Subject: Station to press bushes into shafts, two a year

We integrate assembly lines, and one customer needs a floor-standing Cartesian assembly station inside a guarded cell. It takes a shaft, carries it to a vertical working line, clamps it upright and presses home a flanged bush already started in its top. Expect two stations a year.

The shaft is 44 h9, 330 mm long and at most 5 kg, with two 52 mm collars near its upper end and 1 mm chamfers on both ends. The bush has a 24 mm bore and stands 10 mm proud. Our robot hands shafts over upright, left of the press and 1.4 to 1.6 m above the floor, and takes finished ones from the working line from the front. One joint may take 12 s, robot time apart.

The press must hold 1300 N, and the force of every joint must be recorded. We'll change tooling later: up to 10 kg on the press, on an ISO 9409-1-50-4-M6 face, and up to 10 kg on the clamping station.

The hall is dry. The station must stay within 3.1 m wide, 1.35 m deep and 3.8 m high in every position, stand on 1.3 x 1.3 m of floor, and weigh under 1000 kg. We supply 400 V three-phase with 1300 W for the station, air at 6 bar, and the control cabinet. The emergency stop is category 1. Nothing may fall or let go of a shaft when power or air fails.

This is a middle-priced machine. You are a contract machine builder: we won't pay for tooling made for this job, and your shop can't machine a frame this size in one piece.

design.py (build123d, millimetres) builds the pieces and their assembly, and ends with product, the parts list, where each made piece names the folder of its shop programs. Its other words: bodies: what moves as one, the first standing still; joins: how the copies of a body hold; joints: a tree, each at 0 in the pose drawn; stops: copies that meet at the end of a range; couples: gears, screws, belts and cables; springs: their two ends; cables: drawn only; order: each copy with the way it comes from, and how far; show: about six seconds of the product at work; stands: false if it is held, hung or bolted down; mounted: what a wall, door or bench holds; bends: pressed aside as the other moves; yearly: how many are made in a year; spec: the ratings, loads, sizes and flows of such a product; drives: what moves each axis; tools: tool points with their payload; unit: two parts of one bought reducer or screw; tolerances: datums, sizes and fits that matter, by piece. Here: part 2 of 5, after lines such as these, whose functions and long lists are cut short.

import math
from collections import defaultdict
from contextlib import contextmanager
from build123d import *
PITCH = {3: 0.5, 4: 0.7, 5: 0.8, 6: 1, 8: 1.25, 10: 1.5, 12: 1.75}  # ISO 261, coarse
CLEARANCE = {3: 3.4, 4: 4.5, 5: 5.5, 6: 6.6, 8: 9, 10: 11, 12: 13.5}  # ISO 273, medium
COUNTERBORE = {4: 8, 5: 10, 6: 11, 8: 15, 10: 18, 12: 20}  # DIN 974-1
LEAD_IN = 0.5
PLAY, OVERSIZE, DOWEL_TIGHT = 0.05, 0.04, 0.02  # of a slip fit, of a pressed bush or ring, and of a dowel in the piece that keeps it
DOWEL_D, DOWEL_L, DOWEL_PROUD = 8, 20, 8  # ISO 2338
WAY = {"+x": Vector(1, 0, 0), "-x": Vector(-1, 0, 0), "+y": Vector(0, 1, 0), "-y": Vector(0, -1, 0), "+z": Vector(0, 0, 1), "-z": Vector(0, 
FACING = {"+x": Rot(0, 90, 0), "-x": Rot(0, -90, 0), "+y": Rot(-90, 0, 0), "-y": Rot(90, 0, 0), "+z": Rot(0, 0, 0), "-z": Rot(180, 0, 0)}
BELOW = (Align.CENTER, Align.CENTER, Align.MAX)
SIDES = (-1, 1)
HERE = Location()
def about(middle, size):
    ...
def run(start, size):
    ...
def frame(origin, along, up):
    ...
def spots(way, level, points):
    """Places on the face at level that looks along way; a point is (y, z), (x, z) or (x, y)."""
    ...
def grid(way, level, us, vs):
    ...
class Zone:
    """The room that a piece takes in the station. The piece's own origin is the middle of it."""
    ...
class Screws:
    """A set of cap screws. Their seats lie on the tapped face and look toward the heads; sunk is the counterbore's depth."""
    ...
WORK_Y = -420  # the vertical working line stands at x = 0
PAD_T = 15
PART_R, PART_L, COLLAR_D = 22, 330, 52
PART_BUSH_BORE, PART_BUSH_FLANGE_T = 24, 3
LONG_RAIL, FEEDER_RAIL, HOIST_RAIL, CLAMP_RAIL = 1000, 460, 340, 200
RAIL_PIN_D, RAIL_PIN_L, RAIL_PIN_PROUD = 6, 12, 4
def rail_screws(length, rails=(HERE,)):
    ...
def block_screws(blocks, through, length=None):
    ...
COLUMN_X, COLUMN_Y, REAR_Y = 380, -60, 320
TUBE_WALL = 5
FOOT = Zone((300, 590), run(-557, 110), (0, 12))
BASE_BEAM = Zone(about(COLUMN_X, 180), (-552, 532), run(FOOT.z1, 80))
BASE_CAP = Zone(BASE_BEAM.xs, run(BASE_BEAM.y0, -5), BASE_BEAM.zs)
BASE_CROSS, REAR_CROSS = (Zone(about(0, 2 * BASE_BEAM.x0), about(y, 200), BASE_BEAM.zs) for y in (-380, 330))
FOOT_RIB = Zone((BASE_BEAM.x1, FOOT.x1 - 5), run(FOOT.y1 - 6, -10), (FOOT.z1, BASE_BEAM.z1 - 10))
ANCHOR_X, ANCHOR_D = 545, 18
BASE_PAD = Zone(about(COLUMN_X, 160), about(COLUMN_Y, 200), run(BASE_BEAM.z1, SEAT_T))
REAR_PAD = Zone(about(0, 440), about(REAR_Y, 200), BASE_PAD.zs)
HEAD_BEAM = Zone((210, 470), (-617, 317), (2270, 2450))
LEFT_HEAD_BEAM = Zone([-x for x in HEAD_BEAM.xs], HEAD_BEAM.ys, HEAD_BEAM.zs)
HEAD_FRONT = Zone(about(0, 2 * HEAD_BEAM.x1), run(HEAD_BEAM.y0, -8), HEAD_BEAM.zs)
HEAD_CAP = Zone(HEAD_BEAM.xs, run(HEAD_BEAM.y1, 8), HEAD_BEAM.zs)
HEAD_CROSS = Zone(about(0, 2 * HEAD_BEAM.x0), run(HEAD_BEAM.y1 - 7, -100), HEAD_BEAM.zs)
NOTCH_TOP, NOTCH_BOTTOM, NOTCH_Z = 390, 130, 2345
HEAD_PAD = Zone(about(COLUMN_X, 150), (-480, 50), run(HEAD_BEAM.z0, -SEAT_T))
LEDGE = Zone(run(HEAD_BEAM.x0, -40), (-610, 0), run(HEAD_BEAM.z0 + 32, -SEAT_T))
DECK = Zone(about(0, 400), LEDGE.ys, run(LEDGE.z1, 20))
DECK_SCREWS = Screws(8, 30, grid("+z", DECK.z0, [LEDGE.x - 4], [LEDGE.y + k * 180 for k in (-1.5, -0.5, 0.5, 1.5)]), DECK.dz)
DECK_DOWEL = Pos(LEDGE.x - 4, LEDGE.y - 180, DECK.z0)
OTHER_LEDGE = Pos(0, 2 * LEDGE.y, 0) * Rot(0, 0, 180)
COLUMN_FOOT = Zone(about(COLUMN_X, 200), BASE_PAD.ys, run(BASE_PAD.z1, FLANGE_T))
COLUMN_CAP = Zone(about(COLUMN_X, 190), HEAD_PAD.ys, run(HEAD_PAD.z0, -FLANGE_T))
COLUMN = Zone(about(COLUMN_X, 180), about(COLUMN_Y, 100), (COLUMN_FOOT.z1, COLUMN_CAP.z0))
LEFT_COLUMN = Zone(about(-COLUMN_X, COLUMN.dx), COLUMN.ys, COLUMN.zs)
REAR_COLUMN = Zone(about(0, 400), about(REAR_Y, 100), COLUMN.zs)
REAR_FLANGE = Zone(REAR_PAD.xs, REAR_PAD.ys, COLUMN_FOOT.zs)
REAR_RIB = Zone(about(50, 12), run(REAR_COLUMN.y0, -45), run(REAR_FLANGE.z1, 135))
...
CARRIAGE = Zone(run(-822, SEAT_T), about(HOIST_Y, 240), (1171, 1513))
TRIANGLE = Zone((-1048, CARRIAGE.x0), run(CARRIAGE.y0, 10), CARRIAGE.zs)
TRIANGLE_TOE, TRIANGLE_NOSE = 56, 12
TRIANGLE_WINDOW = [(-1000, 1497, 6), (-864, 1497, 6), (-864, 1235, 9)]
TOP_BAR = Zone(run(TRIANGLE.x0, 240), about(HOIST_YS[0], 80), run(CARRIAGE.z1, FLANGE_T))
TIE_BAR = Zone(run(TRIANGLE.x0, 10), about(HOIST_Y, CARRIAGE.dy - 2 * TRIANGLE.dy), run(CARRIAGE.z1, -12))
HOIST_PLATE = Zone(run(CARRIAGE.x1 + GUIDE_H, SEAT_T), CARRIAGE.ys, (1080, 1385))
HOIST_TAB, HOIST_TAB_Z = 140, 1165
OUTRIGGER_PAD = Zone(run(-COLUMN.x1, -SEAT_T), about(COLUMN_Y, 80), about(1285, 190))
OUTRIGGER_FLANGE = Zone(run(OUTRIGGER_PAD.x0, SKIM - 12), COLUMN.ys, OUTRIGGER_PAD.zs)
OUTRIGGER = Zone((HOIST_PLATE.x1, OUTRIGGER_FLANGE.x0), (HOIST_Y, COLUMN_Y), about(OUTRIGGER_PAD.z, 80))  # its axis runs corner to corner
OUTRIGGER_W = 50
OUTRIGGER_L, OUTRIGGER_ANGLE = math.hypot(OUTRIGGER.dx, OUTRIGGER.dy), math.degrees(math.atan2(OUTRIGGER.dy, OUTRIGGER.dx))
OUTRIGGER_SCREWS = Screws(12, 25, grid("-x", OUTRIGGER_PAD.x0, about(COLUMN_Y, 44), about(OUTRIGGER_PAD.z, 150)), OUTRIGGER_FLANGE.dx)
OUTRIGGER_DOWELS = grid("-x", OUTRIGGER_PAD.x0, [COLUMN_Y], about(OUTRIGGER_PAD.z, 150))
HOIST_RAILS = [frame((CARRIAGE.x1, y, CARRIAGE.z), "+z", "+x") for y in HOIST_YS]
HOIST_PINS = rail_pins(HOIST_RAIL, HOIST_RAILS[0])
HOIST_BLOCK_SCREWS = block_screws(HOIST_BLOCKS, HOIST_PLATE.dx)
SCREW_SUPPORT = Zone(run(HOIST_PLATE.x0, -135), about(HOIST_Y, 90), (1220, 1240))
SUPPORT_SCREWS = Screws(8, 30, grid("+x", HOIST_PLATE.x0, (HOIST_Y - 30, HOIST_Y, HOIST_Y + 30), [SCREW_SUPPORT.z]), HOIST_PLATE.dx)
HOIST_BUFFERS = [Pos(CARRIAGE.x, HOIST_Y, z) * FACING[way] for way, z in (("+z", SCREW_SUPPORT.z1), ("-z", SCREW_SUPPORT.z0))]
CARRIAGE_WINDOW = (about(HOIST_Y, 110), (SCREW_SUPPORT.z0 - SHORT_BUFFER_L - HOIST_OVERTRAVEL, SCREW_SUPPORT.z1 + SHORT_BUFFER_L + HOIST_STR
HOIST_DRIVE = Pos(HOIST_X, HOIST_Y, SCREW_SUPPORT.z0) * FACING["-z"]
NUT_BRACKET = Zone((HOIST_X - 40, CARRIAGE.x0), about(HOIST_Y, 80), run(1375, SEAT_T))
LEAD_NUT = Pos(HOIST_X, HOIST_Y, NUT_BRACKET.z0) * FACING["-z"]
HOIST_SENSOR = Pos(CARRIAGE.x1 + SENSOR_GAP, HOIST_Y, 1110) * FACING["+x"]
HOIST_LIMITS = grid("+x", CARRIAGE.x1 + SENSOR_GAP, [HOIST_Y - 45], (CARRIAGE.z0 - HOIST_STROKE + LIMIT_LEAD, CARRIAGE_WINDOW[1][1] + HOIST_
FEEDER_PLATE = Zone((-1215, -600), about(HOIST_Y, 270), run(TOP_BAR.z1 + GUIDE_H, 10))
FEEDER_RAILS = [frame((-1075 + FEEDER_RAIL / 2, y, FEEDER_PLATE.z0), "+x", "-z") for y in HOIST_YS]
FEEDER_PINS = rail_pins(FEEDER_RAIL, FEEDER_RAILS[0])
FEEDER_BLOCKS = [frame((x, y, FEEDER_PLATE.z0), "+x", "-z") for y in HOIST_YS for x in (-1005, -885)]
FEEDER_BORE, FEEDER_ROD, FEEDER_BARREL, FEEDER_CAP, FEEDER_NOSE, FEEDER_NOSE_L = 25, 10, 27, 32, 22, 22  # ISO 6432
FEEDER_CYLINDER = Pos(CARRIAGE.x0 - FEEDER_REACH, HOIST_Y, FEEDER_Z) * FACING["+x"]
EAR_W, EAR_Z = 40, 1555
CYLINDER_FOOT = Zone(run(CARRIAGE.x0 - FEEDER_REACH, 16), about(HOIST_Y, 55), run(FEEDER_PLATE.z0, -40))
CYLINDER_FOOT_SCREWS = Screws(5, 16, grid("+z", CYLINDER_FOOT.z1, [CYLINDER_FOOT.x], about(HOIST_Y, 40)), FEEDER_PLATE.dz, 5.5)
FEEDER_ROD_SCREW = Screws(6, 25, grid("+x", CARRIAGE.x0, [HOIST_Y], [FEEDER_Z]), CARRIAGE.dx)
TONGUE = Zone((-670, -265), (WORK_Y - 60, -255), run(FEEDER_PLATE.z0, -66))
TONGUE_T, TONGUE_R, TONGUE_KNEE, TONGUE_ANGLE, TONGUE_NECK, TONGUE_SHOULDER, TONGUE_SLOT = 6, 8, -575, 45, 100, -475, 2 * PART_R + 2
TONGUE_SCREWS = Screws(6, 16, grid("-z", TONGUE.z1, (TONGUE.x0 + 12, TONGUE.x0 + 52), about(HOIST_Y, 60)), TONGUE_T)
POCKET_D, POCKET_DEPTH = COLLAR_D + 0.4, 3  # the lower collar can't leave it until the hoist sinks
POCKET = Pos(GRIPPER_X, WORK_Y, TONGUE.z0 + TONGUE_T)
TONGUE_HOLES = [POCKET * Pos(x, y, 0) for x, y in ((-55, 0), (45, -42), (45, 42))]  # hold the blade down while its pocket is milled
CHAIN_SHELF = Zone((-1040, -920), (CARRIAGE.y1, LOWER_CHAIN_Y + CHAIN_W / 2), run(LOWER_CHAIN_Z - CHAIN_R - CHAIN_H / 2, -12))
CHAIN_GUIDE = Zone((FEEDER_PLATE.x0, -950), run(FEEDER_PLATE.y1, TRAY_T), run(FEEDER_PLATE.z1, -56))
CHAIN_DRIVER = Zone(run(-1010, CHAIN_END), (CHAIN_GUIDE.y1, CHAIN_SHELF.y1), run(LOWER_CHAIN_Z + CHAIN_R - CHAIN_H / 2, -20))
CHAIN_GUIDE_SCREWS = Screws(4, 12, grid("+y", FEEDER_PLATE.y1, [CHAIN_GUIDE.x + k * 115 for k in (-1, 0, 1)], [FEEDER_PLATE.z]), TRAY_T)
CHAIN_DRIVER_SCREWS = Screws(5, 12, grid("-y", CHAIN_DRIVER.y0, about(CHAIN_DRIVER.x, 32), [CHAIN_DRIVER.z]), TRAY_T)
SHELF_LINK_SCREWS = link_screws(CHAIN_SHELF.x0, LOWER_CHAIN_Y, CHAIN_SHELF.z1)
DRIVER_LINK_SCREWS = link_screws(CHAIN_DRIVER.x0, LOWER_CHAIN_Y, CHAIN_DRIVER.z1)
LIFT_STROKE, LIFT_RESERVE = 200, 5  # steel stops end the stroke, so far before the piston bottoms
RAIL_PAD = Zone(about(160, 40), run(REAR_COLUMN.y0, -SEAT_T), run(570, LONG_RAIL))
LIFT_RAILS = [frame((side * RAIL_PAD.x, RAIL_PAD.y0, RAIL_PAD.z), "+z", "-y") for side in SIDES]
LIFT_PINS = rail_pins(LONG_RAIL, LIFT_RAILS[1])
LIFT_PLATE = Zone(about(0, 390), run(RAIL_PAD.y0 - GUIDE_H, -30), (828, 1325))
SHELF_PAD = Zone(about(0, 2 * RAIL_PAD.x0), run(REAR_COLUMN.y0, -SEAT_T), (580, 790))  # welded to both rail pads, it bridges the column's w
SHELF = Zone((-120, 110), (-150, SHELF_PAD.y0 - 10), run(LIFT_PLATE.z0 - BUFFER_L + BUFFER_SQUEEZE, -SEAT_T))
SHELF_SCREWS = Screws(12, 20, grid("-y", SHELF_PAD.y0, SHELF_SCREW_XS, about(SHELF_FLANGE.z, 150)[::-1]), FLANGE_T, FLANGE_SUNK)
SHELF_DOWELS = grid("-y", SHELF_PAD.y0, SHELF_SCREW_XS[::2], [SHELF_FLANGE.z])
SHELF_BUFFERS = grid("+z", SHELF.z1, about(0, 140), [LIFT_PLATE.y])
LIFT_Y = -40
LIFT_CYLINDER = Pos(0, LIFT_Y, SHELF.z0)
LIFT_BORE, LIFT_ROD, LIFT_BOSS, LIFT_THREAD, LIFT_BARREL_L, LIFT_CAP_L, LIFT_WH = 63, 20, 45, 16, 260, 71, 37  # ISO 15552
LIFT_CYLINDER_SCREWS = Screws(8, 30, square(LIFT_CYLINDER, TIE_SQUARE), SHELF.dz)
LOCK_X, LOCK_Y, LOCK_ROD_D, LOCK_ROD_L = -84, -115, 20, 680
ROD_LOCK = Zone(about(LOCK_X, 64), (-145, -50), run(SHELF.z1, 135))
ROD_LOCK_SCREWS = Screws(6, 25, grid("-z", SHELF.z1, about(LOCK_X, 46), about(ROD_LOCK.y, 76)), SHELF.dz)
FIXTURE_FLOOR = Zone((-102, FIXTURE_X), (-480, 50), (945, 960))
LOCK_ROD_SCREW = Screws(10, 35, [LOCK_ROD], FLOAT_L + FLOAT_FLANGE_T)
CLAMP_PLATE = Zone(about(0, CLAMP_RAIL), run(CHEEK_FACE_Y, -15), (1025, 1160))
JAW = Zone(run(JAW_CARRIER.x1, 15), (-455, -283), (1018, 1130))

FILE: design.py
JAW_PAD = Zone((12, JAW.x0), about(WORK_Y, 50), about(1036, 25))
VEE_X, VEE_R = 29, 6  # the vees meet the workpiece 2 mm before the pistons bottom
PAD_SCREWS = [Screws(6, 25, grid(way, side * JAW.x0, about(WORK_Y, 30), [JAW_PAD.z]), JAW.dx) for side, way in zip(SIDES, ("-x", "+x"))]
COMPACT_W, COMPACT_L, COMPACT_BORE, COMPACT_ROD, COMPACT_REACH, COMPACT_Z = 47, 59, 32, 12, 7, 1115  # block cylinder
COMPACT_PISTON_Z = -43
COMPACTS = [Pos(side * (JAW.x0 - COMPACT_REACH), CLAMP_PLATE.y0 - COMPACT_W / 2, COMPACT_Z) * FACING[way] for side, way in zip(SIDES, ("-x", "+x"))]
COMPACT_SCREWS = Screws(5, 20, grid("+y", COMPACT_W / 2, about(0, 32), (-50, -24)), CLAMP_PLATE.dy)
COMPACT_PORTS, COMPACT_PORT_D, COMPACT_PORT_L = grid("-y", -COMPACT_W / 2, [0], about(-COMPACT_L / 2, 42)), 9.7, 5  # G1/8
COMPACT_ROD_SCREW = Screws(8, 25, [Pos(0, 0, COMPACT_REACH)], JAW.dx)
NEST_PLATE = Zone(about(0, 110), (-525, -250), run(FIXTURE_FLOOR.z1, 25))
NEST_FORK = (50, 45)
NEST_PLATE_SCREWS = Screws(10, 30, grid("-z", NEST_PLATE.z0, about(0, 80), (-380, -270)), FIXTURE_FLOOR.dz)
NEST_DOWELS = grid("+z", NEST_PLATE.z0, about(0, 80), [-325])
NEST_D, NEST_H, NEST_DEPTH, NEST_SPIGOT, NEST_LEAD_IN, NEST_R = 68, 30, 12, 25, 3, 0.8
NEST_BORE, NEST_Z = 2 * PART_R + 0.15, NEST_PLATE.z1 + NEST_H - NEST_DEPTH
PRESS_DEPTH = PUNCH_Z - (NEST_Z + PART_L + PART_BUSH_FLANGE_T)  # the bush is seated
NEST_PROFILE = [(NEST_SPIGOT - PLAY - 1, -TOOL_SPIGOT), (NEST_SPIGOT - PLAY, LEAD_IN - TOOL_SPIGOT), (NEST_SPIGOT - PLAY, 0), (NEST_D, 0), (NEST_D, NEST_H)]
NEST_SCREW = Screws(8, 35, grid("-z", NEST_PLATE.z1 - TOOL_SPIGOT, [0], [WORK_Y]), NEST_PLATE.dz - TOOL_SPIGOT)
CLAMP_VALVE = Zone(about(0, 50), (-215, -150), run(FIXTURE_FLOOR.z0, -105))
CLAMP_VALVE_SCREWS = Screws(5, 25, grid("+z", CLAMP_VALVE.z1, about(0, 30), [CLAMP_VALVE.y]), FIXTURE_FLOOR.dz)
HOSE_HOLE_D, HOSE_HOLE_X, HOSE_HOLE_Y = 12, 35, -233
SENSOR_BOX = Zone((30, 130), run(LIFT_PLATE.y0, -18), (1226, 1259))
SENSOR_BOX_SCREWS = Screws(5, 25, grid("-y", LIFT_PLATE.y0, about(SENSOR_BOX.x, 84), [SENSOR_BOX.z]), SENSOR_BOX.dy, 3)
LIFT_DOG = Zone(about(0, 90), run(LIFT_PLATE.y1, -20), run(LIFT_PLATE.z1, 45))
LIFT_DOG_W, LIFT_DOG_EAR = 40, 18
LIFT_DOG_SCREWS = Screws(6, 30, grid("+z", LIFT_DOG.z0, about(0, 70), [LIFT_DOG.y]), LIFT_DOG_EAR)
STOP_BOLT_D, STOP_BOLT_L, STOP_BOLT_HEAD, STOP_NUT_H, STOP_FLATS = 12, 40, 7.5, 10.8, 18  # ISO 4017 and ISO 4032, M12
STOP_BOLT_OUT = 17.5
STOP_BOLT_Z = LIFT_DOG.z1 + STOP_BOLT_OUT
# The press works with the lift drawn down on a stop bolt in the anvil post, which stands over the shelf's ribs
ANVIL_D, ANVIL_H, ANVIL = 40, FIXTURE_FLOOR.z0 - STOP_BOLT_HEAD - STOP_BOLT_OUT - SHELF.z1, Pos(0, 25, SHELF.z1)
ANVIL_SCREW = Screws(10, 30, [ANVIL * FACING["-z"]], SHELF.dz)
LIFT_STOP = Zone(about(0, 80), (LIFT_DOG.y0, RAIL_PAD.y0), run(STOP_BOLT_Z + STOP_BOLT_HEAD + LIFT_STROKE, 40))
STOP_PAD = Zone(about(0, 2 * RAIL_PAD.x1), RAIL_PAD.ys, about(LIFT_STOP.z, 60))
LIFT_STOP_SCREWS = Screws(10, 60, grid("-y", STOP_PAD.y0, about(0, 50), [STOP_PAD.z]), LIFT_STOP.dy)

# Panels and side arm on the right column
PANEL_T, PANEL_R, PANEL_EDGE = 2, 2, 25
PANEL_PAD = Zone(about(COLUMN_X, 140), run(COLUMN.y0, -PANEL_EDGE), about(1695, 100))
PANEL = Zone((270, 785), run(PANEL_PAD.y0 - PANEL_T, PANEL_EDGE), about(PANEL_PAD.z, 160))
PANEL_MOVES = (HERE, Pos(0, 0, PANEL.dz + 2))
PANEL_SCREWS = Screws(5, 12, grid("-y", PANEL_PAD.y0, about(COLUMN_X, 110), about(PANEL.z, 70)), PANEL_T)
ARM_PAD = Zone(about(COLUMN_X, 150), run(COLUMN.y0, -PAD_T), (1270, 1485))
ARM_BRACKET = Zone((295, 715), run(ARM_PAD.y0, -12), (1200, 1490))
ARM_BRACKET_X, ARM_BRACKET_Z, ARM_BAND = 480, 1255, (1298, 1348)
ARM_BRACKET_SCREWS = Screws(8, 25, grid("-y", ARM_PAD.y0, [COLUMN_X + k * 40 for k in (-1.5, -0.5, 0.5, 1.5)], about(ARM_PAD.z, 180)), ARM_BRACKET.dy)
ARM_PLATE = Zone((550, 730), run(ARM_BRACKET.y0, -12), (1178, 1356))
ARM_PLATE_SCREWS = Screws(8, 20, grid("+y", ARM_PLATE.y1, (580, 695), (1218, 1328)), ARM_BRACKET.dy)
SIDE_ARM = Zone((650, 1380), run(ARM_PLATE.y0, -60), (1250, 1310))
SIDE_ARM_WALL = 4
ARM_PLUG_HEAD, ARM_PLUG_L = 4, 20

# Supply, on the back of the rear column
JUNCTION_BOX = Zone(about(40, 200), run(REAR_COLUMN.y1, 100), (300, 560))
JUNCTION_SCREWS = Screws(5, 10, grid("+y", REAR_COLUMN.y1, about(JUNCTION_BOX.x, JUNCTION_BOX.dx + 24), about(JUNCTION_BOX.z, 220)), DUCT_WALL)
GLAND_PLATE = Zone(about(JUNCTION_BOX.x, 110), run(JUNCTION_BOX.y0 + 5, 60), run(JUNCTION_BOX.z1, 20))
M23_D, M12_D, SOCKET_L, SOCKET_W = 26, 15, 25, 43
REAR_DUCT = Zone(about(JUNCTION_BOX.x, 100), run(REAR_COLUMN.y1, 60), (JUNCTION_BOX.z1 + 60, 2100))
DUCT_PORTS, DUCT_SLOT = (1130, 1530, 1825), 6
REAR_DUCT_SCREWS = Screws(4, 8, grid("+y", REAR_COLUMN.y1, [REAR_DUCT.x], (REAR_DUCT.z - 700, REAR_DUCT.z, REAR_DUCT.z + 700)), DUCT_WALL + 0.5)
VALVE_PLATE = Zone((120, 470), run(REAR_COLUMN.y1, 5), (1190, 1500))
VALVE_PLATE_SCREWS = Screws(5, 12, grid("+y", REAR_COLUMN.y1, (135, 175), about(VALVE_PLATE.z, 270)), VALVE_PLATE.dy)
VALVE_TERMINAL = Zone((315, 350), run(VALVE_PLATE.y0, -45), about(VALVE_PLATE.z, 280))
GRIPPER_REGULATOR = Zone(VALVE_TERMINAL.xs, run(VALVE_TERMINAL.y0, -35), about(VALVE_TERMINAL.z1 - 45, 24))  # it raises the gripper's valve so far, and spares the finger guides
INPUT_MODULE = Zone((398, 418), run(VALVE_PLATE.y0, -15), VALVE_TERMINAL.zs)
OUTPUT_MODULE = Zone(run(INPUT_MODULE.x1 + 20, INPUT_MODULE.dx), INPUT_MODULE.ys, about(VALVE_PLATE.z, 140))
SERVICE_UNIT = Zone((225, 285), run(VALVE_PLATE.y1, 60), about(VALVE_PLATE.z, 200))
GRIP_W, GRIP_H, GRIP_L, GRIP_T, GRIP_HOLES = 56, 19, 16, 2, 70
DECK_GRIPS = [frame((x, DECK.y1 - 30, DECK.z1), "+x", "+z") for x in about(0, 154)]
COLUMN_GRIPS = [frame((REAR_COLUMN.x1, REAR_Y, z), "+y", "+x") for z in (900, 1120)]
HOIST_GRIP = frame((-COLUMN.x0, COLUMN_Y, DUCT_PORTS[0]), "+z", "+x")
FEEDER_GRIP = frame((-COLUMN_X - 40, COLUMN.y1, 1450), "+z", "+y")
LIFT_GRIP = frame((150, LIFT_PLATE.y0, LIFT_PLATE.z0 + 13), "+x", "-y")
EARTH_LUG_D, EARTH_LUG_T, EARTH_LUG_L, EARTH_BARREL = 11, 1.5, 22, 6
EARTH_SCREW = Screws(5, 8, grid("+y", REAR_COLUMN.y1, [-150], [JUNCTION_BOX.z]), EARTH_LUG_T)
GRIP_SCREWS = Screws(4, 8, grid("+z", 0, about(0, GRIP_HOLES), [0]), GRIP_T)
LUG_T, LUG_L = 6, 16
TERMINAL_SCREWS, MODULE_SCREWS, OUTPUT_SCREWS, SERVICE_SCREWS = (Screws(5, 12, grid(way, y, [unit.x], about(unit.z, unit.dz - LUG_L)), LUG_T) for unit, way, y in (
    (VALVE_TERMINAL, "-y", VALVE_PLATE.y0), (INPUT_MODULE, "-y", VALVE_PLATE.y0), (OUTPUT_MODULE, "-y", VALVE_PLATE.y0), (SERVICE_UNIT, "+y", VALVE_PLATE.y1)))


# ---------------------------------------------------------------- features that many pieces share


def outline(plane, corners, *windows):
    """A sketch of an outline less its windows. A corner is (u, v), or (u, v, radius)."""
    with BuildSketch(plane) as sketch:
        for points in (corners, *windows):
            Polygon(*[point[:2] for point in points], align=None, mode=Mode.ADD if points is corners else Mode.SUBTRACT)
            for u, v, radius in (point for point in points if len(point) == 3):
                fillet(sketch.vertices().sort_by_distance((u, v, 0))[0], radius)
    return sketch.sketch


def oblong(us, vs, *radius):
    return [(us[0], vs[0], *radius), (us[1], vs[0], *radius), (us[1], vs[1], *radius), (us[0], vs[1], *radius)]


def symmetric(half, middle=0):
    """A whole outline from its one half, given as distances from the middle."""
    return [(middle + u, *rest) for u, *rest in half] + [(middle - u, *rest) for u, *rest in reversed(half)]


def plate(zone, axis, corners, *windows):
    """Extrudes an outline through the zone's thickness along axis."""
    extrude(outline(zone.plane(axis), corners, *windows), zone.size["xyz".index(axis)] / 2, both=True)


def hollow_section(plane, width, height, wall):
    """Cold-formed tube (EN 10219): the corner radius is twice the wall."""
    with BuildSketch(plane) as sketch:
        RectangleRounded(width, height, 2 * wall)
        RectangleRounded(width - 2 * wall, height - 2 * wall, wall, mode=Mode.SUBTRACT)
    return sketch.sketch


def tube(zone, axis, wall=TUBE_WALL):
    plane, width, height, length = {"x": (Plane.YZ, zone.dy, zone.dz, zone.dx), "y": (Plane.XZ, zone.dx, zone.dz, zone.dy), "z": (Plane.XY, *zone.size)}[axis]
    extrude(hollow_section(plane, width, height, wall), length / 2, both=True)


def turned(points, mode=Mode.ADD):
    """Revolves a profile of (diameter, z) about z."""
    revolve(outline(Plane.XZ, [(d / 2, z) for d, z in points]), Axis.Z, mode=mode)


def rod(d, z0, z1, mode=Mode.ADD):
    with Locations((0, 0, (z0 + z1) / 2)):
        Cylinder(d / 2, abs(z1 - z0), mode=mode)


def bar(xs, ys, zs, mode=Mode.ADD):
    zone = Zone(xs, ys, zs)
    with Locations(zone.place):
        Box(*zone.size, mode=mode)


def square_bar(width, corner, z0, z1):
    extrude(outline(Plane.XY.offset(z0), oblong(about(0, width), about(0, width), corner)), z1 - z0, dir=(0, 0, 1))


def on(place, seats):
    """Seats of the station, as the piece that stands at place sees them."""
    return Locations(*[place.inverse() * seat for seat in seats])


def bore(place, seats, d, depth=None, lead_in=0):
    """Plain holes into the faces at seats, right through if no depth is given."""
    with on(place, seats):
        if depth:
            Cylinder(d / 2, depth, align=BELOW, mode=Mode.SUBTRACT)
        else:
            Hole(d / 2)
        if lead_in:
            Cone(d / 2, d / 2 + lead_in, lead_in, align=BELOW, mode=Mode.SUBTRACT)


def blind_thread(place, seats, d, depth):
    """Tapped holes; the core hole runs on for three pitches."""
    core, end = round(d - PITCH[d] + 0.01, 1), depth + 3 * PITCH[d]
    with on(place, seats):
        Cylinder(d / 2, depth, align=BELOW, mode=Mode.SUBTRACT)
        Cylinder(core / 2, end, align=BELOW, mode=Mode.SUBTRACT)


def tapped(place, *sets):
    for screws in sets:
        blind_thread(place, screws.seats, screws.d, math.ceil(screws.bite + 1.5 * PITCH[screws.d]))


def tapped_through(place, *sets, depth=None):
    for screws in sets:
        bore(place, screws.seats, screws.d, depth)


def clearance(place, *sets):
    for screws in sets:
        with on(place, screws.seats):
            rod(CLEARANCE[screws.d], 0, screws.through, Mode.SUBTRACT)
            if screws.sunk:
                rod(COUNTERBORE[screws.d], screws.grip, screws.through, Mode.SUBTRACT)


def flat_bar(zone, clear=(), tap=(), through=(), dowels=(), tight=0):
    """A rectangular piece with its screw and dowel holes."""
    with BuildPart() as piece:
        Box(*zone.size)
        clearance(zone.place, *clear)
        tapped(zone.place, *tap)
        tapped_through(zone.place, *through)
        if dowels:
            bore(zone.place, dowels, DOWEL_D - tight)
    return piece.part


def wall_holes(zone, screws, dowels):
    """Threads and dowel holes in a tube's wall. Those of a pad are cut after welding, and run on through the wall behind it."""
    tapped_through(zone.place, *screws, depth=PAD_T + 2 * TUBE_WALL)
    if dowels:
        bore(zone.place, dowels, DOWEL_D - DOWEL_TIGHT, PAD_T + 2 * TUBE_WALL)


def vented_tube(zone, axis, vent, screws=(), dowels=()):
    """A tube that welding closes, with a vent hole in the wall that looks along vent"""
    with BuildPart() as piece:
        tube(zone, axis)
        level = WAY[vent].dot(Vector(1, 1, 1)) * zone.size["xyz".index(vent[1])] / 2
        bore(HERE, spots(vent, level, [(0, 0)]), VENT_D, TUBE_WALL)
        wall_holes(zone, screws, dowels)
    return piece.part


def end_cap(zone):
    with BuildPart() as piece:
        plate(zone, "y", oblong(zone.xs, zone.zs, 2 * TUBE_WALL))
    return piece.part


def sleeve(outside, inside, length):
    with BuildPart() as piece:
        rod(outside, 0, length)
        Hole(inside / 2)
    return piece.part


def angle_section(corner, legs, t, r=None):
    """Sheet bent square about the inner radius r, or one thickness, from its outer corner along +u and +v."""
    (u, v), r = corner, r or t
    return [(u, v, r + t), (u + legs[0], v), (u + legs[0], v + t), (u + t, v + t, r), (u + t, v + legs[1]), (u, v + legs[1])]


# ---------------------------------------------------------------- base, columns and head


def make_base_beam():
    return vented_tube(BASE_BEAM, "y", "-z", [FOOT_SCREWS], FOOT_DOWELS)


def make_base_cross_beam():
    return vented_tube(BASE_CROSS, "x", "-z")


def make_rear_cross_beam():
    return vented_tube(REAR_CROSS, "x", "-z", [REAR_SCREWS], REAR_DOWELS)


def make_base_cap():
    return end_cap(BASE_CAP)


def make_foot_tab():
    with BuildPart() as piece:
        plate(FOOT, "z", oblong(FOOT.xs, FOOT.ys, 5))
        bore(FOOT.place, grid("+z", FOOT.z1, [ANCHOR_X], [FOOT.y]), ANCHOR_D)  # for an M16 floor anchor
    return piece.part


def make_foot_rib():
    rib = FOOT_RIB
    with BuildPart() as piece:
        plate(rib, "y", [(rib.x0, rib.z0), (rib.x1, rib.z0), (rib.x1, rib.z0 + 10), (rib.x0 + 20, rib.z1), (rib.x0, rib.z1)])
    return piece.part


def make_base_pad():
    return flat_bar(BASE_PAD, through=[FOOT_SCREWS], dowels=FOOT_DOWELS, tight=DOWEL_TIGHT)


def make_rear_pad():
    return flat_bar(REAR_PAD, through=[REAR_SCREWS], dowels=REAR_DOWELS, tight=DOWEL_TIGHT)


def make_left_column():
    return vented_tube(LEFT_COLUMN, "z", "+y", [GRIP_SCREWS.moved(HOIST_GRIP, FEEDER_GRIP), BRACKET_SCREWS, OUTRIGGER_SCREWS], BRACKET_DOWELS + OUTRIGGER_DOWELS)


def make_right_column():
    return vented_tube(COLUMN, "z", "+y", [ARM_BRACKET_SCREWS])


def make_column_foot():
    return flat_bar(COLUMN_FOOT, clear=[FOOT_SCREWS], dowels=FOOT_DOWELS)


def make_column_cap():
    return flat_bar(COLUMN_CAP, clear=[CAP_SCREWS], dowels=CAP_DOWELS)


def make_gusset():
    web, leg = GUSSET, GUSSET.y1 - GUSSET_LEG
    with BuildPart() as piece:
        plate(web, "x", [(web.y1, web.z0), (web.y1, web.z1), (web.y0, web.z1), (web.y0, web.z1 - GUSSET_TIP), (leg, GUSSET_KNEE, GUSSET_R), (leg, web.z0, 10)])
    return piece.part


def make_rear_column():
    with BuildPart() as piece:
        tube(REAR_COLUMN, "z")
        wall_holes(REAR_COLUMN, [JUNCTION_SCREWS, REAR_DUCT_SCREWS, VALVE_PLATE_SCREWS, GRIP_SCREWS.moved(*COLUMN_GRIPS), EARTH_SCREW, SHELF_SCREWS, LIFT_STOP_SCREWS], SHELF_DOWELS)
    return piece.part


def make_rear_flange():
    return flat_bar(REAR_FLANGE, clear=[REAR_SCREWS], dowels=REAR_DOWELS)


def make_rear_rib():
    rib = REAR_RIB
    with BuildPart() as piece:
        plate(rib, "x", [(rib.y0, rib.z0), (rib.y1, rib.z0), (rib.y1, rib.z1), (rib.y, rib.z1), (rib.y0, rib.z1 - rib.dy / 2)])
    return piece.part


def make_bracket_pad():
    return flat_bar(BRACKET_PAD, through=[BRACKET_SCREWS], dowels=BRACKET_DOWELS, tight=DOWEL_TIGHT)


def make_outrigger_pad():
    return flat_bar(OUTRIGGER_PAD, through=[OUTRIGGER_SCREWS], dowels=OUTRIGGER_DOWELS, tight=DOWEL_TIGHT)


def make_panel_pad():
    return flat_bar(PANEL_PAD, tap=[PANEL_SCREWS])


def make_arm_pad():
    return flat_bar(ARM_PAD, through=[ARM_BRACKET_SCREWS])


def make_rail_pad():
    with BuildPart() as piece:
        Box(*RAIL_PAD.size)
        tapped(RAIL_PAD.place, rail_screws(LONG_RAIL, LIFT_RAILS[1:]))
        bore(RAIL_PAD.place, LIFT_PINS, RAIL_PIN_D - DOWEL_TIGHT, RAIL_PIN_L - RAIL_PIN_PROUD + 2)
    return piece.part


def make_shelf_pad():
    return flat_bar(SHELF_PAD, through=[SHELF_SCREWS], dowels=SHELF_DOWELS, tight=DOWEL_TIGHT)


def make_stop_pad():
    return flat_bar(STOP_PAD, through=[LIFT_STOP_SCREWS])


def make_left_head_beam():
    return vented_tube(LEFT_HEAD_BEAM, "y", "+z", [CAP_SCREWS.moved(TO_LEFT)], [TO_LEFT * seat for seat in CAP_DOWELS])


def make_right_head_beam():
    return vented_tube(HEAD_BEAM, "y", "+z", [CAP_SCREWS], CAP_DOWELS)


def make_head_cross_beam():
    return vented_tube(HEAD_CROSS, "x", "+y", [REAR_SCREWS.moved(TO_TOP)], [TO_TOP * seat for seat in REAR_DOWELS])


def make_head_front():
    face, corner = HEAD_FRONT, 2 * TUBE_WALL
    with BuildPart() as piece:
        plate(face, "y", symmetric([(face.x1, face.z0, corner), (face.x1, face.z1, corner), (NOTCH_TOP / 2, face.z1, 30), (NOTCH_BOTTOM / 2, NOTCH_Z, 30)]))
    return piece.part


def make_head_cap():
    return end_cap(HEAD_CAP)


def make_head_pad():
    return flat_bar(HEAD_PAD, through=[CAP_SCREWS], dowels=CAP_DOWELS, tight=DOWEL_TIGHT)


def make_ledge():
    return flat_bar(LEDGE, through=[DECK_SCREWS], dowels=[DECK_DOWEL], tight=DOWEL_TIGHT)


def make_deck():
    with BuildPart() as piece:
        Box(*DECK.size)
        bore(DECK.place, grid("-z", DECK.z0, [0], [WORK_Y]), RAM_BUSH_D, lead_in=LEAD_IN)
        bore(DECK.place, grid("+z", DECK.z1, [0], [WORK_Y]), PROFILE_BORE, CENTRING_H / 2, LEAD_IN)
        bore(DECK.place, [DECK_DOWEL, OTHER_LEDGE * DECK_DOWEL], DOWEL_D)
        bore(DECK.place, grid("+z", DECK.z1, [0], ROD_YS), ROD_D + 3)
        clearance(DECK.place, DECK_SCREWS.moved(HERE, OTHER_LEDGE), PROFILE_SCREWS, GUIDE_SCREWS)
        tapped_through(DECK.place, CHAIN_POST_SCREWS)
        tapped(DECK.place, GRIP_SCREWS.moved(*DECK_GRIPS))
    return piece.part


# ---------------------------------------------------------------- press


def make_press_profile():
    with BuildPart() as piece:
        with BuildSketch():
            RectangleRounded(PROFILE_W, PROFILE_W, 8)
            Circle(PROFILE_BORE / 2, mode=Mode.SUBTRACT)
            with PolarLocations(PROFILE_W / 2, 4), Locations((0, -17), (0, 17)):  # two switch slots a side
                RectangleRounded(9, 5, 1, mode=Mode.SUBTRACT)
        extrude(amount=PROFILE.dz / 2, both=True)
        tapped(PROFILE.place, PROFILE_SCREWS, BLOCK_SCREWS.moved(PRESS_DRIVE))
        bore(PROFILE.place, [BREATHER], BREATHER_D, 8)
        tapped_through(PROFILE.place, PRESS_DUCT_SCREWS, LIMIT_SCREW.moved(*LIMIT_MOVES), depth=8)
    return piece.part


def make_centring_ring():
    d = PROFILE_BORE - PLAY
    with BuildPart() as piece:
        turned([(0, CENTRING_H), *CENTRING_PROFILE, (d, LEAD_IN), (d - 2 * LEAD_IN, 0), (0, 0)])
        Hole(RAM_D / 2 + 1)
    return piece.part


def make_bearing_block():
    with BuildPart() as piece:
        square_bar(PROFILE_W, 5, 0, BEARING_BLOCK_H)
        rod(PROFILE_SPIGOT, -BLOCK_SPIGOT, 0)
        chamfer(piece.edges().group_by(Axis.Z)[0], LEAD_IN)
        Hole(THRUST_SHOULDER / 2)
        bore(HERE, [Pos(0, 0, BEARING_BLOCK_H)], THRUST_OD, BEARING_BLOCK_H - THRUST_Z, LEAD_IN)
        clearance(HERE, BLOCK_SCREWS)
        tapped(HERE, HOUSING_SCREWS)
    return piece.part


def make_coupling_housing():
    foot, tip, spigot = BEARING_BLOCK_H + CLAMP_GAP, BEARING_BLOCK_H - HOUSING_SPIGOT, THRUST_OD - PLAY
    with BuildPart() as piece:
        square_bar(HOUSING_W, 5, foot, MOTOR_Z)
        rod(spigot, tip, foot)
        chamfer(piece.edges().group_by(Axis.Z)[0], LEAD_IN)
        Hole(THRUST_SHOULDER / 2)
        bore(HERE, [Pos(0, 0, MOTOR_Z)], HOUSING_BORE, MOTOR_Z - COUPLING_Z + 2)
        bore(HERE, [Pos(0, 0, MOTOR_Z)], MOTOR_PILOT, HOUSING_SPIGOT + 0.5, LEAD_IN)
        bore(HERE, COUPLING_SCREWS.moved(Pos(0, HOUSING_W / 2 + 1, 0)).seats, 9, HOUSING_W / 2)  # the way to the coupling's screws
        clearance(HERE, HOUSING_SCREWS)
        tapped(HERE, MOTOR_SCREWS)
    return piece.part


def make_guide_block():
    block = GUIDE_BLOCK
    with BuildPart() as piece:
        Box(*block.size)
        bore(block.place, grid("+z", block.z1, [0], [WORK_Y]), RAM_D + 2)
        bore(block.place, grid("+z", block.z1, [0], [WORK_Y]), RAM_BUSH_D, RAM_BUSH_L - RAM_BUSH_IN_DECK, LEAD_IN)
        bore(block.place, grid("+z", block.z1, [0], ROD_YS), ROD_D + 3)
        bore(block.place, grid("+z", block.z1, [0], ROD_YS), BUSHING_D, 2 * BUSHING_L + CLAMP_GAP, LEAD_IN)
        bore(block.place, NIPPLES, NIPPLE_D, block.dx / 2)
        tapped(block.place, GUIDE_SCREWS)
    return piece.part


def ram_stud(z, way):
    """The stud that goes into the ram tube, from its shoulder at z to its tip: pilot, relief and thread."""
    pilot, root, start = RAM_PILOT - PLAY, RAM_THREAD - 3, RAM_PILOT_L + RAM_RELIEF
    steps = [(pilot, 0), (pilot, RAM_PILOT_L - LEAD_IN), (pilot - 2 * LEAD_IN, RAM_PILOT_L), (root, RAM_PILOT_L), (root, start), (RAM_THREAD, start), (RAM_THREAD, RAM_STUD_L - 1.5), (root, RAM_STUD_L)]
    return [(d, z + way * along) for d, along in steps]


def make_nut_holder():
    with BuildPart() as piece:
        turned([(0, HOLDER_H), (HOLDER_D - 1, HOLDER_H), (HOLDER_D, HOLDER_H - LEAD_IN), (HOLDER_D, 0), *ram_stud(0, -1), (0, -RAM_STUD_L)])
        turned(oblong((TAPE_GROOVE, HOLDER_D), run(TAPE_Z, TAPE_W)), Mode.SUBTRACT)
        Hole(SCREW_D / 2 + 1)
        bore(HERE, [Pos(0, 0, HOLDER_H)], NUT_D, NUT_L - NUT_FLANGE_T + 1, LEAD_IN)
        bore(HERE, [MAGNET_SEAT], MAGNET_D, MAGNET_H + LEAD_IN)
        tapped(Pos(0, 0, -HOLDER_H), NUT_SCREWS)
    return piece.part


def make_ram_tube():
    seat, end = RAM_PILOT_L + 1, RAM_STUD_L + 4
    socket = [(0, 0), (RAM_PILOT + 2 * LEAD_IN, 0), (RAM_PILOT, LEAD_IN), (RAM_PILOT, seat), (RAM_THREAD, seat + 0.6), (RAM_THREAD, end), (0, end)]
    with BuildPart() as piece:
        rod(RAM_D, 0, RAM_L)
        Hole(RAM_D / 2 - RAM_WALL)
        for z, way in ((0, 1), (RAM_L, -1)):
            turned([(d, z + way * along) for d, along in socket], Mode.SUBTRACT)
    return piece.part

def make_ram_plug():
    with BuildPart() as piece:
        turned([(0, -ROD_SEAT), *PLUG_PROFILE, *ram_stud(PLUG_H, 1), (0, PLUG_H + RAM_STUD_L)])
        bore(HERE, grid("+x", RAM_D / 2, [0], [(PLUG_H + 1) / 2]), TOMMY_D, 2 * TOMMY_D)
        tapped(Pos(0, WORK_Y, YOKE.z1), RAM_SCREW)
    return piece.part


def make_steady_bush():
    with BuildPart() as piece:
        rod(STEADY_D, 0, STEADY_H)
        chamfer(piece.edges().filter_by(GeomType.CIRCLE).sort_by(Axis.Z)[-1], STEADY_CHAMFER)
        Hole(STEADY_BORE / 2)
    return piece.part


def make_guide_rod():
    with BuildPart() as piece:
        rod(ROD_D, 0, ROD_L)
        chamfer(piece.edges().filter_by(GeomType.CIRCLE), LEAD_IN)
        blind_thread(HERE, [FACING["-z"]], ROD_SCREWS.d, 20)
    return piece.part


def make_yoke():
    with BuildPart() as piece:
        plate(YOKE, "z", oblong(YOKE.xs, YOKE.ys, 10))
        bore(YOKE.place, grid("+z", YOKE.z1, [0], (*ROD_YS, WORK_Y)), ROD_D, ROD_SEAT, LEAD_IN)
        bore(YOKE.place, [TOOL_FACE], TOOL_RECESS, TOOL_SPIGOT + 1, LEAD_IN)
        bore(YOKE.place, TOOL_DOWEL, TOOL_PIN - DOWEL_TIGHT)
        clearance(YOKE.place, ROD_SCREWS, RAM_SCREW)
        tapped(YOKE.place, TOOL_SCREWS, CHAIN_ARM_SCREWS)
    return piece.part


def make_tool_flange():
    flange = TOOL_FLANGE
    with BuildPart() as piece:
        plate(flange, "z", oblong(flange.xs, flange.ys, 2 * TOOL_WALL))
        rod(TOOL_RECESS - PLAY, 0, flange.dz / 2 + TOOL_SPIGOT)
        chamfer(piece.edges().group_by(Axis.Z)[-1], LEAD_IN)
        Hole(CELL_STUD / 2)
        bore(flange.place, TOOL_DOWEL, TOOL_PIN)
        clearance(flange.place, TOOL_SCREWS, HOLDER_TOP_SCREWS)
    return piece.part


def make_tool_holder():
    with BuildPart() as piece:
        tube(TOOL_HOLDER, "z", TOOL_WALL)
        with BuildSketch(Plane.YZ), Locations((0, 20)):  # window for the load cell's cable and spanner
            SlotOverall(TOOL_WINDOW[1], TOOL_WINDOW[0], rotation=90)
        extrude(amount=-TOOL_HOLDER.dx, mode=Mode.SUBTRACT)
        with BuildSketch(TOOL_HOLDER.plane("y")), Locations((0, TOOL_COVER.z)):  # window to oil the punch rod
            SlotOverall(TOOL_COVER_WINDOW, TOOL_WINDOW[0], rotation=90)
        extrude(amount=TOOL_HOLDER.dy, mode=Mode.SUBTRACT)
        tapped(TOOL_HOLDER.place, HOLDER_TOP_SCREWS, HOLDER_END_SCREWS)
        tapped_through(TOOL_HOLDER.place, TOOL_COVER_SCREWS, depth=TOOL_WALL)
    return piece.part


def make_tool_cover():
    with BuildPart() as piece:
        plate(TOOL_COVER, "y", oblong(TOOL_COVER.xs, TOOL_COVER.zs, 5))
        clearance(TOOL_COVER.place, TOOL_COVER_SCREWS)
    return piece.part


def make_tool_guide():
    with BuildPart() as piece:
        plate(TOOL_GUIDE, "z", oblong(TOOL_GUIDE.xs, TOOL_GUIDE.ys, 2 * TOOL_WALL))
        bore(TOOL_GUIDE.place, grid("-z", TOOL_GUIDE.z0, [0], [WORK_Y]), PUNCH_BUSH_D, lead_in=LEAD_IN)
        clearance(TOOL_GUIDE.place, HOLDER_END_SCREWS)
    return piece.part


def make_punch_rod():
    with BuildPart() as piece:
        rod(ROD_D - PLAY, 0, PUNCH_ROD_L)
        chamfer(piece.edges().filter_by(GeomType.CIRCLE), LEAD_IN)
        bore(HERE, grid("+x", ROD_D / 2, [0], [PUNCH_ROD_L - 40]), TOMMY_D)
        tapped(Pos(0, WORK_Y, PUNCH_ROD_Z), PUNCH_SCREW)
        blind_thread(HERE, [Pos(0, 0, PUNCH_ROD_L)], CELL_STUD, CELL_STUD_L + 3)
    return piece.part


def make_punch():
    with BuildPart() as piece:
        turned([(0, -PILOT_L), *PUNCH_PROFILE, (0, PUNCH_H)])
        bore(HERE, [Pos(0, 0, PUNCH_H)], ROD_D, PUNCH_SEAT, LEAD_IN)
        clearance(Pos(0, WORK_Y, PUNCH_Z), PUNCH_SCREW)
    return piece.part


def make_chain_arm():
    arm = CHAIN_ARM
    with BuildPart() as piece:
        plate(arm, "x", angle_section((arm.y0, arm.z0), (arm.dy, arm.dz), CHAIN_SHEET, CHAIN_ARM_R))
        extrude(outline(arm.plane("y"), oblong(about(0, CHAIN_ARM_SLOT), CHAIN_ARM_WINDOW, 5)), arm.dy, both=True, mode=Mode.SUBTRACT)
        clearance(arm.place, CHAIN_ARM_SCREWS)
        tapped_through(arm.place, ARM_LINK_SCREWS)
    return piece.part


def make_chain_post():
    post = CHAIN_POST
    with BuildPart() as piece:
        plate(post, "x", angle_section((post.y0, post.z0), (post.dy, post.dz), CHAIN_SHEET))
        clearance(post.place, CHAIN_POST_SCREWS)
        tapped_through(post.place, POST_LINK_SCREWS)
    return piece.part


# ---------------------------------------------------------------- ribbed bracket, transfer beam and gripper


def make_bracket_floor():
    return flat_bar(BRACKET_FLOOR, clear=[BEAM_BLOCK_SCREWS, ANCHOR_SCREWS], through=[BEAM_STOP_SCREWS])


def make_bracket_back():
    back = BRACKET_BACK
    with BuildPart() as piece:
        plate(back, "y", oblong(back.xs, back.zs), *[oblong(xs, zs, 10) for xs, zs in BACK_WINDOWS])
        clearance(back.place, BRACKET_SCREWS)
        bore(back.place, BRACKET_DOWELS, DOWEL_D)
        bore(back.place, grid("-y", back.y0, *SLING_HOLES), CLEARANCE[12])
    return piece.part


def make_bracket_rib():
    rib = BRACKET_RIB
    with BuildPart() as piece:
        plate(rib, "x", [(rib.y0, rib.z0), (rib.y1, rib.z0), (rib.y1, rib.z1), (rib.y1 - RIB_CROWN, rib.z1), (rib.y0, rib.z0 + RIB_NOSE)], RIB_WINDOW)
        clearance(rib.place, CHAIN_BLOCK_SCREWS)
    return piece.part


def make_bracket_lip():
    lip = BRACKET_LIP
    with BuildPart() as piece:
        Box(*lip.size)
        bore(lip.place, grid("-y", lip.y0, (*about(lip.x, 160), *about(lip.x, 90)), [lip.z]), CLEARANCE[8])
    return piece.part


def make_beam_plate():
    side = BEAM_PLATE
    ramp = BEAM_STEP_Z - side.z0
    with BuildPart() as piece:
        plate(side, "y", [(side.x0, side.z0), (BEAM_STEP_X, side.z0), (BEAM_STEP_X + ramp, BEAM_STEP_Z, 20), (side.x1, BEAM_STEP_Z), (side.x1, side.z1), (side.x0, side.z1)])
        bore(side.place, grid("-y", side.y0, BEAM_HOLE_XS, [BEAM_HOLE_Z]), BEAM_HOLE_D)
        with BuildSketch(side.plane("y")), Locations(*[(seat.position.X, seat.position.Z) for seat in IDLER_PLATE_SCREWS[0].seats]):
            SlotCenterToCenter(TENSION_TRAVEL, CLEARANCE[6])
        extrude(amount=side.dy, both=True, mode=Mode.SUBTRACT)
        with BuildSketch(side.plane("y")), Locations(BEAM_SLOT_AT):
            SlotOverall(*BEAM_SLOT)
        extrude(amount=side.dy, both=True, mode=Mode.SUBTRACT)
        clearance(side.place, *[front for front, rear in (*SPACER_SCREWS, TENSION_BAR_SCREWS, DRIVE_PLATE_SCREWS)])
        tapped_through(side.place, DOG_SCREWS.moved(HERE, END_DOG), FLAG_SCREWS, LIMIT_FLAG_SCREWS.moved(*LIMIT_FLAG_MOVES), TRAY_SCREWS, DISTRIBUTOR_SCREWS)
        tapped(side.place, rail_screws(LONG_RAIL, BEAM_RAILS[:1]), GRIPPER_SCREWS)
    return piece.part


def make_beam_spacer():
    return flat_bar(BEAM_SPACER, tap=SPACER_SCREWS[0])


def make_tension_bar():
    return flat_bar(TENSION_BAR, clear=[TENSION_SCREW], tap=TENSION_BAR_SCREWS)


def make_drive_plate():
    with BuildPart() as piece:
        Box(*DRIVE_PLATE.size)
        bore(DRIVE_PLATE.place, [GEARBOX * FACING["-z"]], GEARBOX_PILOT, lead_in=LEAD_IN)
        clearance(DRIVE_PLATE.place, GEARBOX_SCREWS)
        tapped(DRIVE_PLATE.place, *DRIVE_PLATE_SCREWS)
    return piece.part


def make_idler_plate():
    with BuildPart() as piece:
        Box(*IDLER_PLATE.size)
        with on(IDLER_PLATE.place, [IDLER_LUG.place]):
            Box(*IDLER_LUG.size)
        bore(IDLER_PLATE.place, AXLE_SCREW.seats, AXLE_FOOT, AXLE_SPIGOT, LEAD_IN)
        tapped_through(IDLER_PLATE.place, AXLE_SCREW, TENSION_SCREW)
        tapped(IDLER_PLATE.place, *IDLER_PLATE_SCREWS)
    return piece.part


def make_idler_axle():
    with BuildPart() as piece:
        turned([(0, AXLE_PROFILE[0][1]), *AXLE_PROFILE, (0, 0)])
        Hole(CLEARANCE[6] / 2)
    return piece.part


def make_idler_roller():
    with BuildPart() as piece:
        rod(PULLEY_RIM, 0, PULLEY_H)
        turned(oblong((PULLEY_D, PULLEY_RIM), (PULLEY_FLANGE, PULLEY_H - PULLEY_FLANGE)), Mode.SUBTRACT)
        Hole(IDLER_OD / 2 - 2)
        bore(HERE, [Pos(0, 0, PULLEY_H)], IDLER_SEAT, PULLEY_H - IDLER_SHOULDER, LEAD_IN)
        rod(CIRCLIP_GROOVE, *CIRCLIP_SPAN, Mode.SUBTRACT)
    return piece.part


def make_belt_anchor():
    anchor = BELT_ANCHOR
    with BuildPart() as piece:
        Box(*anchor.size)
        with BuildSketch(Plane.XZ.offset(-anchor.dy / 2)), Locations((0, -anchor.dz / 2)), GridLocations(BELT_PITCH, 0, GROOVE_COUNT, 1):
            SlotCenterToCenter(2 * GROOVE_L, GROOVE_W + 2 * GROOVE_DEPTH * math.tan(math.radians(GROOVE_FLANK)), rotation=90)
        extrude(amount=GROOVE_DEPTH, taper=GROOVE_FLANK, mode=Mode.SUBTRACT)
        tapped(anchor.place, ANCHOR_SCREWS, BELT_CLAMP_SCREWS)
    return piece.part


def make_belt_clamp():
    clamp = BELT_CLAMP
    with BuildPart() as piece:
        Box(*clamp.size)
        with on(clamp.place, [HERE]):  # it rocks on its heel and squeezes the belt
            bar(clamp.xs, run(clamp.y0, BELT_T), (clamp.z0, clamp.z1 - CLAMP_HEEL), Mode.SUBTRACT)
        clearance(clamp.place, BELT_CLAMP_SCREWS)
    return piece.part


def make_beam_stop():
    stop = BEAM_STOP
    with BuildPart() as piece:
        plate(stop, "y", symmetric([(STOP_W / 2, stop.z0, 2), (STOP_W / 2, stop.z1 - STOP_EAR, 6), (stop.dx / 2, stop.z1 - STOP_EAR), (stop.dx / 2, stop.z1)], stop.x))
        bore(stop.place, [BEAM_SENSOR, *BEAM_LIMITS], SENSOR_D)
        clearance(stop.place, BEAM_STOP_SCREWS)
    return piece.part


def make_stop_dog():
    with BuildPart() as piece:
        Box(*DOG.size)
        clearance(DOG.place, DOG_SCREWS)
        bore(DOG.place, [BUFFER_SEAT * FACING["+x"]], BUFFER_STUD)
    return piece.part


def make_switch_flag():
    return flat_bar(FLAG, clear=[FLAG_SCREWS])


def make_limit_flag():
    return flat_bar(LIMIT_FLAG, clear=[LIMIT_FLAG_SCREWS])


def make_gripper_plate():
    with BuildPart() as piece:
        plate(GRIPPER_PLATE, "z", oblong(GRIPPER_PLATE.xs, GRIPPER_PLATE.ys, 5))
        bore(GRIPPER_PLATE.place, [MANDREL_SEAT], POST_SPIGOT)
        clearance(GRIPPER_PLATE.place, GRIPPER_SCREWS, ARM_SCREWS.moved(*QUARTERS))
    return piece.part


def make_gripper_arm():
    arm = GRIPPER_ARM
    with BuildPart() as piece:
        plate(arm, "y", [(arm.x0, arm.z1), (arm.x0, arm.z1 - 20), (arm.x, arm.z1 - 20, 20), (arm.x + 30, arm.z0, 8), (arm.x1 - 20, arm.z0, 8), (arm.x1, arm.z0 + 20, 8), (arm.x1, arm.z1, 8)])
        clearance(arm.place, MINI_SCREWS)
        tapped(arm.place, ARM_SCREWS)
    return piece.part


def make_finger():
    tip = FINGER.z0 + FINGER_TIP_H
    with BuildPart() as piece:
        plate(FINGER, "y", [(FINGER.x0, FINGER.z0, 2), (FINGER.x1, FINGER.z0, 5), (FINGER.x1, tip + 6, 5), (FINGER.x1 - 30, FINGER.z1, 8), (FINGER.x1 - 60, tip, 10), (FINGER.x0, tip, 2)])
        clearance(FINGER.place, FINGER_SCREWS)
    return piece.part


def make_mandrel_post():
    with BuildPart() as piece:
        turned([(0, POST_SPIGOT_L), *POST_PROFILE, (POST_D - PLAY, LEAD_IN - POST_L), (POST_D - PLAY - 2 * LEAD_IN, -POST_L), (0, -POST_L)])
        bore(HERE, grid("+x", POST_D / 2, [0], [CROSS_PIN_Z + MANDREL_TRAVEL / 2]), CROSS_PIN_D + MANDREL_TRAVEL)
        tapped(MANDREL_SEAT, POST_SCREW)
    return piece.part


def make_mandrel():
    with BuildPart() as piece:
        turned([(0, -MANDREL_L), *MANDREL_PROFILE, (0, -SPRING_L)])
        Hole(MANDREL_VENT / 2)
        bore(HERE, [Pos(0, 0, -SPRING_L)], POST_D, -SPRING_L - MANDREL_FLOOR, LEAD_IN)
        bore(HERE, grid("+x", MANDREL_D / 2, [0], [CROSS_PIN_Z]), CROSS_PIN_D)
    return piece.part


def make_chain_block():
    return flat_bar(CHAIN_BLOCK, tap=[CHAIN_BLOCK_SCREWS, CABLE_CLAMP_SCREWS, BLOCK_LINK_SCREWS, CHAIN_CHEEK_SCREWS])


def make_chain_cheek():
    return flat_bar(CHAIN_CHEEK, clear=[CHAIN_CHEEK_SCREWS])


def make_cable_comb():
    """A bridge over a slit insert, so that cables go in with their plugs on."""
    comb = CABLE_CLAMP
    with BuildPart() as piece:
        plate(comb, "x", symmetric([(INSERT.dy / 2, INSERT.z1, INSERT_R), (INSERT.dy / 2, comb.z0), (comb.dy / 2, comb.z0), (comb.dy / 2, comb.z1, 3)], comb.y))
        clearance(comb.place, CABLE_CLAMP_SCREWS)
    return piece.part


def make_chain_tray():
    tray = CHAIN_TRAY
    with BuildPart() as piece:
        plate(tray, "x", angle_section((tray.y0, tray.z0), (tray.dy, tray.dz), TRAY_T))
        with on(tray.place, [HERE]):
            bar((tray.x0 + TRAY_FLANGE, tray.x1), run(tray.y0, TRAY_RELIEF), tray.zs, Mode.SUBTRACT)
        clearance(tray.place, TRAY_SCREWS)
        tapped_through(tray.place, TRAY_LINK_SCREWS)
    return piece.part


# ---------------------------------------------------------------- hoist and feeder


def make_outrigger_flange():
    return flat_bar(OUTRIGGER_FLANGE, clear=[OUTRIGGER_SCREWS], dowels=OUTRIGGER_DOWELS)


def make_outrigger_tube():
    with BuildPart() as piece:
        extrude(hollow_section(Plane.YZ, OUTRIGGER_W, OUTRIGGER.dz, TUBE_WALL), OUTRIGGER_L, both=True)
        Box(OUTRIGGER.dx, 2 * OUTRIGGER_L, 2 * OUTRIGGER.dz, rotation=(0, 0, -OUTRIGGER_ANGLE), mode=Mode.INTERSECT)  # both mitres
    return piece.part


def make_hoist_plate():
    back = HOIST_PLATE
    with BuildPart() as piece:
        plate(back, "x", symmetric([(HOIST_TAB / 2, back.z0, 5), (HOIST_TAB / 2, HOIST_TAB_Z, 8), (back.dy / 2, HOIST_TAB_Z, 5), (back.dy / 2, back.z1, 5)], HOIST_Y))
        clearance(back.place, HOIST_BLOCK_SCREWS, SUPPORT_SCREWS)
        bore(back.place, [HOIST_SENSOR, *HOIST_LIMITS], SENSOR_D)
    return piece.part


def make_screw_support():
    with BuildPart() as piece:
        Box(*SCREW_SUPPORT.size)
        bore(SCREW_SUPPORT.place, [HOIST_DRIVE], SCREW_D + 4)
        bore(SCREW_SUPPORT.place, [HOIST_DRIVE], PROFILE_BORE, BLOCK_SPIGOT + 0.5, LEAD_IN)
        bore(SCREW_SUPPORT.place, HOIST_BUFFERS[:1], BUFFER_STUD)
        tapped_through(SCREW_SUPPORT.place, BLOCK_SCREWS.moved(HOIST_DRIVE))
        tapped(SCREW_SUPPORT.place, SUPPORT_SCREWS)
    return piece.part


def make_hoist_carriage():
    back = CARRIAGE
    with BuildPart() as piece:
        plate(back, "x", symmetric([(back.dy / 2, back.z0), (back.dy / 2, back.z1), (EAR_W / 2, back.z1, 8), (EAR_W / 2, EAR_Z, 8)], HOIST_Y), oblong(*CARRIAGE_WINDOW, 8))
        tapped_through(back.place, rail_screws(HOIST_RAIL, HOIST_RAILS))
        bore(back.place, HOIST_PINS, RAIL_PIN_D - DOWEL_TIGHT)
        clearance(back.place, FEEDER_ROD_SCREW)
    return piece.part


def make_triangle():
    side = TRIANGLE
    with BuildPart() as piece:
        plate(side, "y", [(side.x1, side.z0), (side.x1, side.z1), (side.x0, side.z1), (side.x0, side.z1 - TRIANGLE_NOSE), (side.x1 - TRIANGLE_TOE, side.z0)], TRIANGLE_WINDOW)
    return piece.part


def make_top_bar():
    return flat_bar(TOP_BAR, clear=[block_screws(FEEDER_BLOCKS[:2], TOP_BAR.dz)])


def make_tie_bar():
    return flat_bar(TIE_BAR)


def make_nut_bracket():
    with BuildPart() as piece:
        Box(*NUT_BRACKET.size)
        bore(NUT_BRACKET.place, [LEAD_NUT], NUT_D + 2)  # the nut finds the screw before it is tightened
        tapped_through(NUT_BRACKET.place, NUT_SCREWS.moved(LEAD_NUT))
    return piece.part


def make_chain_shelf():
    return flat_bar(CHAIN_SHELF, through=[SHELF_LINK_SCREWS])


def make_feeder_plate():
    with BuildPart() as piece:
        plate(FEEDER_PLATE, "z", oblong(FEEDER_PLATE.xs, FEEDER_PLATE.ys, 5))
        tapped_through(FEEDER_PLATE.place, rail_screws(FEEDER_RAIL, FEEDER_RAILS), TONGUE_SCREWS)
        bore(FEEDER_PLATE.place, FEEDER_PINS, RAIL_PIN_D - DOWEL_TIGHT)
        clearance(FEEDER_PLATE.place, CYLINDER_FOOT_SCREWS)
        tapped(FEEDER_PLATE.place, CHAIN_GUIDE_SCREWS)
    return piece.part


def make_cylinder_foot():
    with BuildPart() as piece:
        Box(*CYLINDER_FOOT.size)
        bore(CYLINDER_FOOT.place, [FEEDER_CYLINDER], FEEDER_NOSE)
        tapped(CYLINDER_FOOT.place, CYLINDER_FOOT_SCREWS)
    return piece.part


def tongue_plan(stretch=0):
    """The tongue seen from above; stretch is what its crank adds when it lies flat."""
    neck, shoulder, tip, seat = TONGUE.y1 - TONGUE_NECK, TONGUE_SHOULDER + stretch, TONGUE.x1 + stretch, GRIPPER_X - TONGUE_SLOT / 2 + stretch
    near, far = about(WORK_Y, TONGUE_SLOT)
    return [(TONGUE.x0, TONGUE.y1, 3), (TONGUE.x0, neck, 3), (shoulder, neck, 10), (shoulder, TONGUE.y0, 20), (tip, TONGUE.y0, 10),
            (tip, near, 10), (seat, near, 20), (seat, far, 20), (tip, far, 10), (tip, neck, 10), (shoulder + 40, TONGUE.y1, 20)]


def make_tongue():
    t, r, blade = TONGUE_T, TONGUE_R, TONGUE
    foot = TONGUE_KNEE + (blade.dz - t) / math.tan(math.radians(TONGUE_ANGLE))
    lag = t * math.tan(math.radians(TONGUE_ANGLE / 2))
    with BuildPart() as piece:
        plate(blade, "y", [(blade.x0, blade.z1), (blade.x0, blade.z1 - t), (TONGUE_KNEE - lag, blade.z1 - t, r), (foot - lag, blade.z0, r + t),
                           (blade.x1, blade.z0), (blade.x1, blade.z0 + t), (foot, blade.z0 + t, r), (TONGUE_KNEE, blade.z1, r + t)])
        extrude(outline(blade.plane("z"), tongue_plan()), blade.dz, both=True, mode=Mode.INTERSECT)
        bore(blade.place, [POCKET], POCKET_D, POCKET_DEPTH, LEAD_IN)
        bore(blade.place, TONGUE_HOLES, CLEARANCE[6])
        clearance(blade.place, TONGUE_SCREWS)
    return piece.part

def make_chain_guide():
    return flat_bar(CHAIN_GUIDE, clear=[CHAIN_GUIDE_SCREWS, CHAIN_DRIVER_SCREWS])


def make_chain_driver():
    return flat_bar(CHAIN_DRIVER, tap=[CHAIN_DRIVER_SCREWS, DRIVER_LINK_SCREWS])


# ---------------------------------------------------------------- lift, fixture and clamp


def make_shelf():
    with BuildPart() as piece:
        plate(SHELF, "z", [(SHELF.x0, SHELF.y1), (SHELF.x0, SHELF.y0, 8), (ROD_LOCK.x1 + 4, SHELF.y0, 8), (45, LIFT_Y - 45, 8), (45, 60, 40), (SHELF.x1, 190, 20), (SHELF.x1, SHELF.y1)])
        bore(SHELF.place, [LIFT_CYLINDER], LIFT_BOSS + 1)
        bore(SHELF.place, LOCK_ROD_SCREW.seats, LOCK_ROD_D + 4)
        bore(SHELF.place, SHELF_BUFFERS, BUFFER_STUD)
        clearance(SHELF.place, LIFT_CYLINDER_SCREWS, ROD_LOCK_SCREWS, ANVIL_SCREW)
    return piece.part
